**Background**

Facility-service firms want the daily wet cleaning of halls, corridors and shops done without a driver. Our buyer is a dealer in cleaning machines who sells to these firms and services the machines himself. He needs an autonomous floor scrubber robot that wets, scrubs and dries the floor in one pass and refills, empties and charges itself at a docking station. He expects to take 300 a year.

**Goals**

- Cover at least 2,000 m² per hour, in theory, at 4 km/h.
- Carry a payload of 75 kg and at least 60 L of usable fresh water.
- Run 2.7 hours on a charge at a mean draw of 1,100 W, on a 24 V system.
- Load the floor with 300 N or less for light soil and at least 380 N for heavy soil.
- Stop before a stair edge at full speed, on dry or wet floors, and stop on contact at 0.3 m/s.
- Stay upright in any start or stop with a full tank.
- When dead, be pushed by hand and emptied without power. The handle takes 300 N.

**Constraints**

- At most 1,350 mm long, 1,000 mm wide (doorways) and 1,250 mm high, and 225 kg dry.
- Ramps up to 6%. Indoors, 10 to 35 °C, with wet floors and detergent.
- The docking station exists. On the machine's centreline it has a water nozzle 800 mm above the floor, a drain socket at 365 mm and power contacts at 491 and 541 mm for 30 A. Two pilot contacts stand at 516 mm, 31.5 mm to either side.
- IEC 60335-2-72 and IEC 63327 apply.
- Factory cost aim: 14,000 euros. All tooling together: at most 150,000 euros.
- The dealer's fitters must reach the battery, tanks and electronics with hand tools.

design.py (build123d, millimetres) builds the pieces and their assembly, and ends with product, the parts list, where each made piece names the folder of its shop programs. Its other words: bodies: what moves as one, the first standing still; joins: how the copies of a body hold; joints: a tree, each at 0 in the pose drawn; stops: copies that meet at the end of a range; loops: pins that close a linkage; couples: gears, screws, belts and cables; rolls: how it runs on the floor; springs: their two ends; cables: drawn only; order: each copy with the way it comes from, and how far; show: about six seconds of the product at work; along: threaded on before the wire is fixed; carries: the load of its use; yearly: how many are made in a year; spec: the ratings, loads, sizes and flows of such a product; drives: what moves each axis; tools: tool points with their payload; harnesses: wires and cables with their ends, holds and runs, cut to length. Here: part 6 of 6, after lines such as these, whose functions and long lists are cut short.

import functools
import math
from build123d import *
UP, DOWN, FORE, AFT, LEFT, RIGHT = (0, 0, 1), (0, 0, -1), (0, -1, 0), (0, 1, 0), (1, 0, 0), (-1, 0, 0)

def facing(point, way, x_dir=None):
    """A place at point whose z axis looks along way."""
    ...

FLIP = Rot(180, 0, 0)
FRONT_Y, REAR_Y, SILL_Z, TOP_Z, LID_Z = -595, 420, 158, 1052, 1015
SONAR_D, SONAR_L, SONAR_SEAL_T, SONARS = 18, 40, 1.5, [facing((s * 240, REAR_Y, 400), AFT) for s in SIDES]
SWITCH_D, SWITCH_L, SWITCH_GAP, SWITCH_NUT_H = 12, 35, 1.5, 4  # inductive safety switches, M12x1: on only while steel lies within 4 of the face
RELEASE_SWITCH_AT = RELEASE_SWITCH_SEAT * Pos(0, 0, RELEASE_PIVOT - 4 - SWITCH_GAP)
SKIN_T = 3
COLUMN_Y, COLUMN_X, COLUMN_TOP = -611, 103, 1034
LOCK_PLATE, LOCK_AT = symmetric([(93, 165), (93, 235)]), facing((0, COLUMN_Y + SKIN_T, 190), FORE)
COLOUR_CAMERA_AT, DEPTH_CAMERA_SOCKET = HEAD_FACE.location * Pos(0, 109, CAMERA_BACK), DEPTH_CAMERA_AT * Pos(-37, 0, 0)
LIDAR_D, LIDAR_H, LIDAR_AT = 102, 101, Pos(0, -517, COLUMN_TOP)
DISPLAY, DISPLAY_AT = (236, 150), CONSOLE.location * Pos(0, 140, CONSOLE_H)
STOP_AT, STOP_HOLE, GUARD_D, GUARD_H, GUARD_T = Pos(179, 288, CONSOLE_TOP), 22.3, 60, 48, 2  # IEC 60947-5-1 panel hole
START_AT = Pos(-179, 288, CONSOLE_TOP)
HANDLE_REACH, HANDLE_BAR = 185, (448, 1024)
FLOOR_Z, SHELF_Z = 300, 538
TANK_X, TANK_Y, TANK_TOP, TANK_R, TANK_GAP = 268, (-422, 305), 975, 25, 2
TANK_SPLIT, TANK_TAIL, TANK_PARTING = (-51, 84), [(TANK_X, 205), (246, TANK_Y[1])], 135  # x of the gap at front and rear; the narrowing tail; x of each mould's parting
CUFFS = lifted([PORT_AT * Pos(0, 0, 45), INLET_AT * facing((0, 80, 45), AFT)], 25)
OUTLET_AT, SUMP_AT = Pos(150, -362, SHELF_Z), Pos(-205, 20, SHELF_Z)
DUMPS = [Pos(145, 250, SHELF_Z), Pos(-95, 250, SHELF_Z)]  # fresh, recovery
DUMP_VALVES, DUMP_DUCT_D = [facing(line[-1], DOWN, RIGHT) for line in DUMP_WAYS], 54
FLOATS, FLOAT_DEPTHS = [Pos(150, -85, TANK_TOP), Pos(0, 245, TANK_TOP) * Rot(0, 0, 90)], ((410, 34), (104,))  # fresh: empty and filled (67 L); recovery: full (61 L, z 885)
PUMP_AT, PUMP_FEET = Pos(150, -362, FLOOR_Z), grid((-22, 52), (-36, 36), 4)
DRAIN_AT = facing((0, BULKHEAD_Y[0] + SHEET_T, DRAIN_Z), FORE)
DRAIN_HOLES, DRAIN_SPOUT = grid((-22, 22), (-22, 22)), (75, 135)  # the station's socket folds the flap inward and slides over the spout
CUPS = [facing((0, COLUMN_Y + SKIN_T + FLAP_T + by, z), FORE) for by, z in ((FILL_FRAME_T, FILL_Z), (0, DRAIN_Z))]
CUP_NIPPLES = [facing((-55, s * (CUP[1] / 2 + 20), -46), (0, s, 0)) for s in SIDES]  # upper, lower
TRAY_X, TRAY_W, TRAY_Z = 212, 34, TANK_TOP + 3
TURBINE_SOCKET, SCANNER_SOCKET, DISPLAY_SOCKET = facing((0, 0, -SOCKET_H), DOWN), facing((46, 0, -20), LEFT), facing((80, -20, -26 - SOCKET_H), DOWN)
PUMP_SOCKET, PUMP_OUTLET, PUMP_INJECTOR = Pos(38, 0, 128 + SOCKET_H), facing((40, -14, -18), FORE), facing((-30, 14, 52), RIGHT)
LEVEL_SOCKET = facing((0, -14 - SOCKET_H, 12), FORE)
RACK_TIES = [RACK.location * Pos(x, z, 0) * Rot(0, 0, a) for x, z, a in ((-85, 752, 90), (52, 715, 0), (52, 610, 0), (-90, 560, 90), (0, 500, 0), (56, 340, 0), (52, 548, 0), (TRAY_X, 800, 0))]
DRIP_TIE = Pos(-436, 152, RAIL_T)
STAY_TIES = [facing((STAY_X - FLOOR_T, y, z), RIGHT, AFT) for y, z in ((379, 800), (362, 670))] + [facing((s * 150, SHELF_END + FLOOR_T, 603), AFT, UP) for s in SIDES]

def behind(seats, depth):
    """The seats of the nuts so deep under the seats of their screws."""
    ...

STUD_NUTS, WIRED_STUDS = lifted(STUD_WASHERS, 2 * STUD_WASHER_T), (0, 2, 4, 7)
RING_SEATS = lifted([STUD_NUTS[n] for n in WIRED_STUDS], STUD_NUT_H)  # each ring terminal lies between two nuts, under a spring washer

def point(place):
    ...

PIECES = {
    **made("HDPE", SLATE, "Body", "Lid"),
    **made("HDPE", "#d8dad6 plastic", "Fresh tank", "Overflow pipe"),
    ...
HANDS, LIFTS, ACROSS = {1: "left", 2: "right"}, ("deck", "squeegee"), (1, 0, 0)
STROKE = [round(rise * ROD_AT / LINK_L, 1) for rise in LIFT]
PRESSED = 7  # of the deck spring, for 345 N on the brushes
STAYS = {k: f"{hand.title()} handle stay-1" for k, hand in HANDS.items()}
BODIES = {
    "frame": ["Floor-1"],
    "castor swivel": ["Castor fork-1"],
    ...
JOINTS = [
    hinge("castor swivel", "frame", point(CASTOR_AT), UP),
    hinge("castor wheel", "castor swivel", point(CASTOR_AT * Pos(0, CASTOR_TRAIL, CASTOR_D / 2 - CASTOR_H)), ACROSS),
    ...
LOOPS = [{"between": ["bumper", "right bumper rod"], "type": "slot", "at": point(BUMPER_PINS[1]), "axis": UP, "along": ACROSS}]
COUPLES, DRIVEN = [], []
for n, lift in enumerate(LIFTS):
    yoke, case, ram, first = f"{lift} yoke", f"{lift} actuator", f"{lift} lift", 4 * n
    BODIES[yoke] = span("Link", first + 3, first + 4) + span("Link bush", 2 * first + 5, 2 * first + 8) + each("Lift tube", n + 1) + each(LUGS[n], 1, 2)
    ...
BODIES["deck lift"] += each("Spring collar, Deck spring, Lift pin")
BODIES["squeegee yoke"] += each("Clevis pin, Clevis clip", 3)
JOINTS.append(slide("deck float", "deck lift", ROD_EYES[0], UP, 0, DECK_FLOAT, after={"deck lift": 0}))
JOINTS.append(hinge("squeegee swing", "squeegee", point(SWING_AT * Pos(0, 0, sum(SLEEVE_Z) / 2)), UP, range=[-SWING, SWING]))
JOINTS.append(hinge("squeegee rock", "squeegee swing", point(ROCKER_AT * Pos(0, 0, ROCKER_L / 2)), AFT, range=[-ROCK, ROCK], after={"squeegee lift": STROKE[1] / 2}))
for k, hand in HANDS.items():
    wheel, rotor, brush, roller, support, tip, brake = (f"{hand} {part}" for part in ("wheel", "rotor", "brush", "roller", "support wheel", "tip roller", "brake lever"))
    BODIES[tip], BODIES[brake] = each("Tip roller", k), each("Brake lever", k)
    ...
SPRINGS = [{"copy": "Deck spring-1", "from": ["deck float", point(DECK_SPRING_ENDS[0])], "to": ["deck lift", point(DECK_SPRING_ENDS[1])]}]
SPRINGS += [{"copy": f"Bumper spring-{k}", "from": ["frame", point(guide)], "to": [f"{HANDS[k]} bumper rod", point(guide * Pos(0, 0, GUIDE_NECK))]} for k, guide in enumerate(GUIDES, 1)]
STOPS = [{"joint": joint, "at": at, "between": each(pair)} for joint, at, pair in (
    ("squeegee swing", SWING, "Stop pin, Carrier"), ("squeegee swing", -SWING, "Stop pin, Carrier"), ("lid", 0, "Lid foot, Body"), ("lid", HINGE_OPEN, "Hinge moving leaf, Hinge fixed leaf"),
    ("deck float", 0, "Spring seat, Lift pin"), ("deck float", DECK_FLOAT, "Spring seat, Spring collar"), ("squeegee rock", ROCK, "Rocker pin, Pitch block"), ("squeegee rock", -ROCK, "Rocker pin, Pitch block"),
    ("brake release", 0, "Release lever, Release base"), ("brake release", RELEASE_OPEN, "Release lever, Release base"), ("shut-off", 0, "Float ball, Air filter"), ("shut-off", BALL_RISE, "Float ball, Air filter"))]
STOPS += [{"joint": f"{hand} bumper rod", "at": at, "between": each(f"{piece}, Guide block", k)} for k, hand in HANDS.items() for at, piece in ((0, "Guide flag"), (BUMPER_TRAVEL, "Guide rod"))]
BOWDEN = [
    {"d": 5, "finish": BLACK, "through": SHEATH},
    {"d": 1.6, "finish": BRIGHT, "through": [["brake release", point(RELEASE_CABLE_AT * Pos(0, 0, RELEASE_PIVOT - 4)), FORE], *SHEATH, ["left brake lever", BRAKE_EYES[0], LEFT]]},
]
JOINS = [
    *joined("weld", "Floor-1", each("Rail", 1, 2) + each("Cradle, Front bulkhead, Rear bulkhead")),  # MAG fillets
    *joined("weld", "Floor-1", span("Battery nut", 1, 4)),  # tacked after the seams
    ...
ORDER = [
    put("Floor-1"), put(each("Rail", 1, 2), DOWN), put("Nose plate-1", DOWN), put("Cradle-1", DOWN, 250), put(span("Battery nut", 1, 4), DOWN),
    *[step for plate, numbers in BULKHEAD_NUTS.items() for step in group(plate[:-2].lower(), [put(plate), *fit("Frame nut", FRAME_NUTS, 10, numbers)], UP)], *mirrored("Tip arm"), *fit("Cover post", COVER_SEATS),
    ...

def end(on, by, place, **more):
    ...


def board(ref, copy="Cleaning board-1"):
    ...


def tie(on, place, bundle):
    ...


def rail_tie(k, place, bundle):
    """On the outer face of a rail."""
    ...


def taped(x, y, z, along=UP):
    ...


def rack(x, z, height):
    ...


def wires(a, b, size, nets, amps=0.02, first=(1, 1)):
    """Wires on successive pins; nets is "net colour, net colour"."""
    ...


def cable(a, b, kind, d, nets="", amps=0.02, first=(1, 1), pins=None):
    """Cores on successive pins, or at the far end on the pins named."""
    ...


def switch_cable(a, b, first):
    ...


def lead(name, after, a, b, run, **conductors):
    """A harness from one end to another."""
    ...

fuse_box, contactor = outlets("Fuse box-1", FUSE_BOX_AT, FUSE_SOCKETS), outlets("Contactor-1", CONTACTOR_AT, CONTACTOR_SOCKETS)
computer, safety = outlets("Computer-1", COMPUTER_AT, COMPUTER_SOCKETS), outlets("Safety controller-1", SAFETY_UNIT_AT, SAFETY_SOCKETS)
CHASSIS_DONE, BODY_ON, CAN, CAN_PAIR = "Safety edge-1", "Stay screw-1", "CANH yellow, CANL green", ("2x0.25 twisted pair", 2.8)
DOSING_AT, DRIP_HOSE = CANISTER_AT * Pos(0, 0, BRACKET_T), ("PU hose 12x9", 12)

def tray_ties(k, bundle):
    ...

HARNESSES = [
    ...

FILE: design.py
    lead("Upper drip hose", "Dock cup-1", end("Dock cup-1", "fitting", CUPS[0] * CUP_NIPPLES[1]), end("Dock cup-2", "fitting", CUPS[1] * CUP_NIPPLES[0]), [325], cables=[cable("a", "b", *DRIP_HOSE)]),
    lead("Lower drip hose", "Hood-1", end("Dock cup-2", "fitting", CUPS[1] * CUP_NIPPLES[1]), {"by": "open", "at": [-97, -436, 100], "out": UP}, [238, [-85, -500, 245], "rail", 52],
         holds={"rail": rail_tie(2, DRIP_TIE, DRIP_HOSE[1] + 1)}, cables=[cable("a", "b", *DRIP_HOSE)]),
    lead("Suction hose", "Hose cuff-1", end("Suction port-1", "fitting", CUFFS[0], drawn="Hose cuff-1"), end("Inlet elbow-1", "fitting", CUFFS[1], drawn="Hose cuff-2"), [742], cables=[cable("a", "b", "black spiral suction hose 44x38", 44)]),
    {"name": "Left top", "after": CHASSIS_DONE,
     "ends": {"levels": board("J4"), "safety": safety("stop", "Micro-Fit 2x7"), "stop": end("Stop button-1", "JST XH 4", STOP_AT * facing((0, 0, GUARD_T - 36), DOWN)),
              "fresh": end("Level sensor-1", "Superseal 3", FLOATS[0] * LEVEL_SOCKET), "recovery": end("Recovery level sensor-1", "Superseal 2", FLOATS[1] * LEVEL_SOCKET)}
     | {f"sonar{k}": end(f"Sonar-{k}", "M8 4", behind(SONARS, SONAR_L)[k - 1], after=BODY_ON) for k in HANDS}
     | {"release": end("Release switch-1", "lead", behind([RELEASE_SWITCH_AT], SWITCH_L)[0], after=BODY_ON)},
     "holds": tray_ties(1, 11) | {"t": tie("Electronics panel-1", RACK_TIES[7], 7)} | {f"s{j + 1}": tie(STAYS[1 + (place.position.X < 0)], place, 6) | {"after": BODY_ON} for j, place in enumerate(STAY_TIES)},
     "runs": [["levels", 125, "t", 175, rack(TRAY_X, 912, 5), "a0"], ["safety", 110, "a0"], ["a0", 130, [TRAY_X, -362, 988], "a1", 145, [TRAY_X, -230, 997], "a2", 140, "a3", 145, "a4", 115, "a5"], ["a2", 90, "fresh"], ["a5", 200, [160, 255, 985], "recovery"], ["a5", 130, [195, 280, 980], "stop"],
              ["a5", 295, [190, 280, 981], [184, 310, 957], [192, 322, 915], "s1", 135, "s2"], ["s2", 310, [225, 310, 470], "sonar1"], ["s2", 125, "s3", 305, "s4", 290, [-215, 345, 550], [-225, 305, 460], "sonar2"],
              ["s4", 240, [-205, 335, 570], [-230, 340, 532], [-255, 345, 560], [-244, 362, 592], "release"]],
     "cables": [cable("safety", f"sonar{k}", "3x0.14 cable", 3.2, f"SENSE24 brown, SENSE0 blue, SONAR{k} black", first=(2 + 3 * k, 1), pins=(1, 3, 4)) for k in HANDS]  # IEC 61076-2-104
     + [switch_cable("safety", "release", 11), cable("safety", "stop", "4x0.25 cable", 4.2, "TEST1 brown, STOP1 white, TEST2 blue, STOP2 black"),
        cable("levels", "fresh", "3x0.34 cable", 4.3, "GND black, FILLED blue, EMPTY brown"), cable("levels", "recovery", "2x0.34 cable", 4, "FULL brown, GND black", first=(4, 1))]},
    {"name": "Right top", "after": CHASSIS_DONE,
     "ends": {"video": computer("display", "USB-C"), "input": computer("start", "Micro-Fit 2x1"), "display": end("Display-1", "USB-C", DISPLAY_AT * DISPLAY_SOCKET), "start": end("Start button-1", "JST XH 2", START_AT * facing((0, 0, -34), DOWN))},
     "holds": tray_ties(2, 7),
     "runs": [["video", 95, "a0"], ["input", 85, "a0"], ["a0", 130, "a1", 145, "a2", 140, "a3", 145, "a4", 115, "a5"], ["a5", 130, [-195, 280, 980], "start"], ["a5", 265, [-195, 275, 982], [-150, 318, 945], [-115, 325, 905], "display"]],
     "cables": [cable("input", "start", "2x0.25 cable", 3.5, "START white, START0 black"), cable("video", "display", "USB cable", 4.5)]},

    lead("Lidar cable", "Hood-1", computer("lidar", "RJ45"), end("Lidar-1", "M12 8", LIDAR_AT * facing((0, 0, -8), DOWN)), [240], cables=[cable("a", "b", "Cat6", 5.5)]),
    *[lead(f"{kind} camera cable", "Hood-1", computer(kind.lower(), "USB-A"), end(f"{kind} camera-1", "USB-C", place * FLIP), [length], cables=[cable("a", "b", "USB cable", 4)])
      for kind, place, length in (("Depth", DEPTH_CAMERA_SOCKET, 240), ("Colour", COLOUR_CAMERA_AT, 240))],
    {"name": "Lights", "after": "Hood-1",
     "ends": {"board": board("J5") | {"keyed": "green label"}, "left": board("J1", "Light board-1"), "right": board("J1", "Light board-2")},
     "holds": {"h1": taped(140, FRONT_Y + 2, 790), "h2": taped(0, COLUMN_Y + SKIN_T + 2, 725, LEFT), "h3": taped(-140, FRONT_Y + 2, 790)},
     "runs": [["board", 245, "h1", 125, "left"], ["board", 290, "h2", 180, "h3", 125, "right"]],
     "cables": [cable("board", hand, "3x0.14 cable", 3.2, "VL brown, GREEN green, RED white", 0.04, (pin, 1)) for hand, pin in (("left", 1), ("right", 4))]},
    {"name": "Dock", "after": "Hood-1",
     "ends": {"charge": fuse_box("charge", "SB50"), "dock": fuse_box("dock", "Micro-Fit 2x2"), "key": end("Key switch-1", "lead", LOCK_AT * facing((0, 8.5, -16), AFT))}
     | {name: {"on": f"Contact stud-{n + 1}", "by": "ring M5", "at": point(seat), "out": out, "row": AFT} for name, out, n, seat in zip(("plus", "minus", "pilot", "sense"), (UP, RIGHT, UP, UP), WIRED_STUDS, RING_SEATS)},
     "holds": {"k1": taped(-130, FRONT_Y + 2, 350), "k2": taped(-130, FRONT_Y + 2, 500), "m": taped(-55, COLUMN_Y + SKIN_T + 10.5, 615)},
     "runs": [["key", 230, [-10, -602, 262], [-70, -598, 295], "k1", 155, "k2", 155, "m"], ["plus", 72, "m"], ["minus", 150, [-78, -600, 530], "m"], ["pilot", 125, "m"], ["sense", 105, "m"], ["m", 215, "charge"], {"via": ["m", 260, "dock"], "cover": "braid"}],
     "wires": wires("charge", "plus", "10 mm2 silicone", "CHARGE red", 30) + wires("charge", "minus", "10 mm2 silicone", "GND black", 30, (2, 1)) + wires("dock", "key", "AWG22", "KEY orange, KEY0 brown", 0.1)
     + wires("dock", "pilot", "AWG22", "PILOT white", first=(3, 1)) + wires("dock", "sense", "AWG22", "DOCKED grey", first=(4, 1))},
]

product = {
    "name": "Autonomous scrubber-dryer",
    "yearly": 300,
    "pieces": PIECES,
    "bodies": BODIES,
    "joins": JOINS,
    "joints": JOINTS,
    "loops": LOOPS,
    "couples": COUPLES,
    "drives": DRIVEN,
    "stops": STOPS,
    "springs": SPRINGS,
    "cables": BOWDEN,
    "rolls": {"along": FORE, "wheels": [["left wheel", "Tyre-1"], ["right wheel", "Tyre-2"], ["castor wheel", "Castor wheel-1"]]},
    "tools": [{"on": "Fresh tank-1", "at": [TANK_PARTING, -80, (SHELF_Z + TANK_TOP) / 2], "payload_kg": 75}],
    "carries": [{"on": ["Shelf-1"], "newtons": 750}],  # a tankful
    "harnesses": HARNESSES,
    "order": ORDER,
    "show": [
        {"move": {"deck lift": STROKE[0], "deck float": 0, "squeegee lift": STROKE[1], "left bumper rod": 0, "right bumper rod": 0}, "seconds": 1},
        {"move": {"roll": -300}, "seconds": 1},
        {"move": {"deck lift": 0, "deck float": 0, "squeegee lift": 0}, "light": True, "seconds": 1},
        {"move": {"deck lift": -PRESSED, "deck float": PRESSED}, "seconds": 0.3},
        {"move": {"roll": 100, "left brush": 720, "right brush": -720, "squeegee swing": 18}, "seconds": 1.5, "steady": True},
        {"move": {"roll": 500, "left brush": 1440, "right brush": -1440, "squeegee swing": -18}, "seconds": 1.5, "steady": True},
    ],
    "spec": {"grams": 208000, "volts": 24, "watts": 1100, "run_hours": 2.7,
             "loads": [{"on": "Handle-1", "newtons": 300, "way": FORE, "at": [0, *HANDLE_BAR]}],
             "flows": [{"of": "water", "bar": 0, "in": point(SUMP_AT), "out": point(DRAIN_AT * Pos(0, 0, DRAIN_SPOUT[1] - 7)), "bore": 20},
                       *[{"of": "water", "bar": 0, "in": point(dump), "out": point(valve * Pos(0, 0, -55)), "bore": 20} for dump, valve in zip(DUMPS, DUMP_VALVES)],
                       {"of": "water", "bar": 0, "in": point(OUTLET_AT), "out": point(PUMP_AT * PUMP_OUTLET * Pos(0, 0, -3)), "bore": 3}]},
}
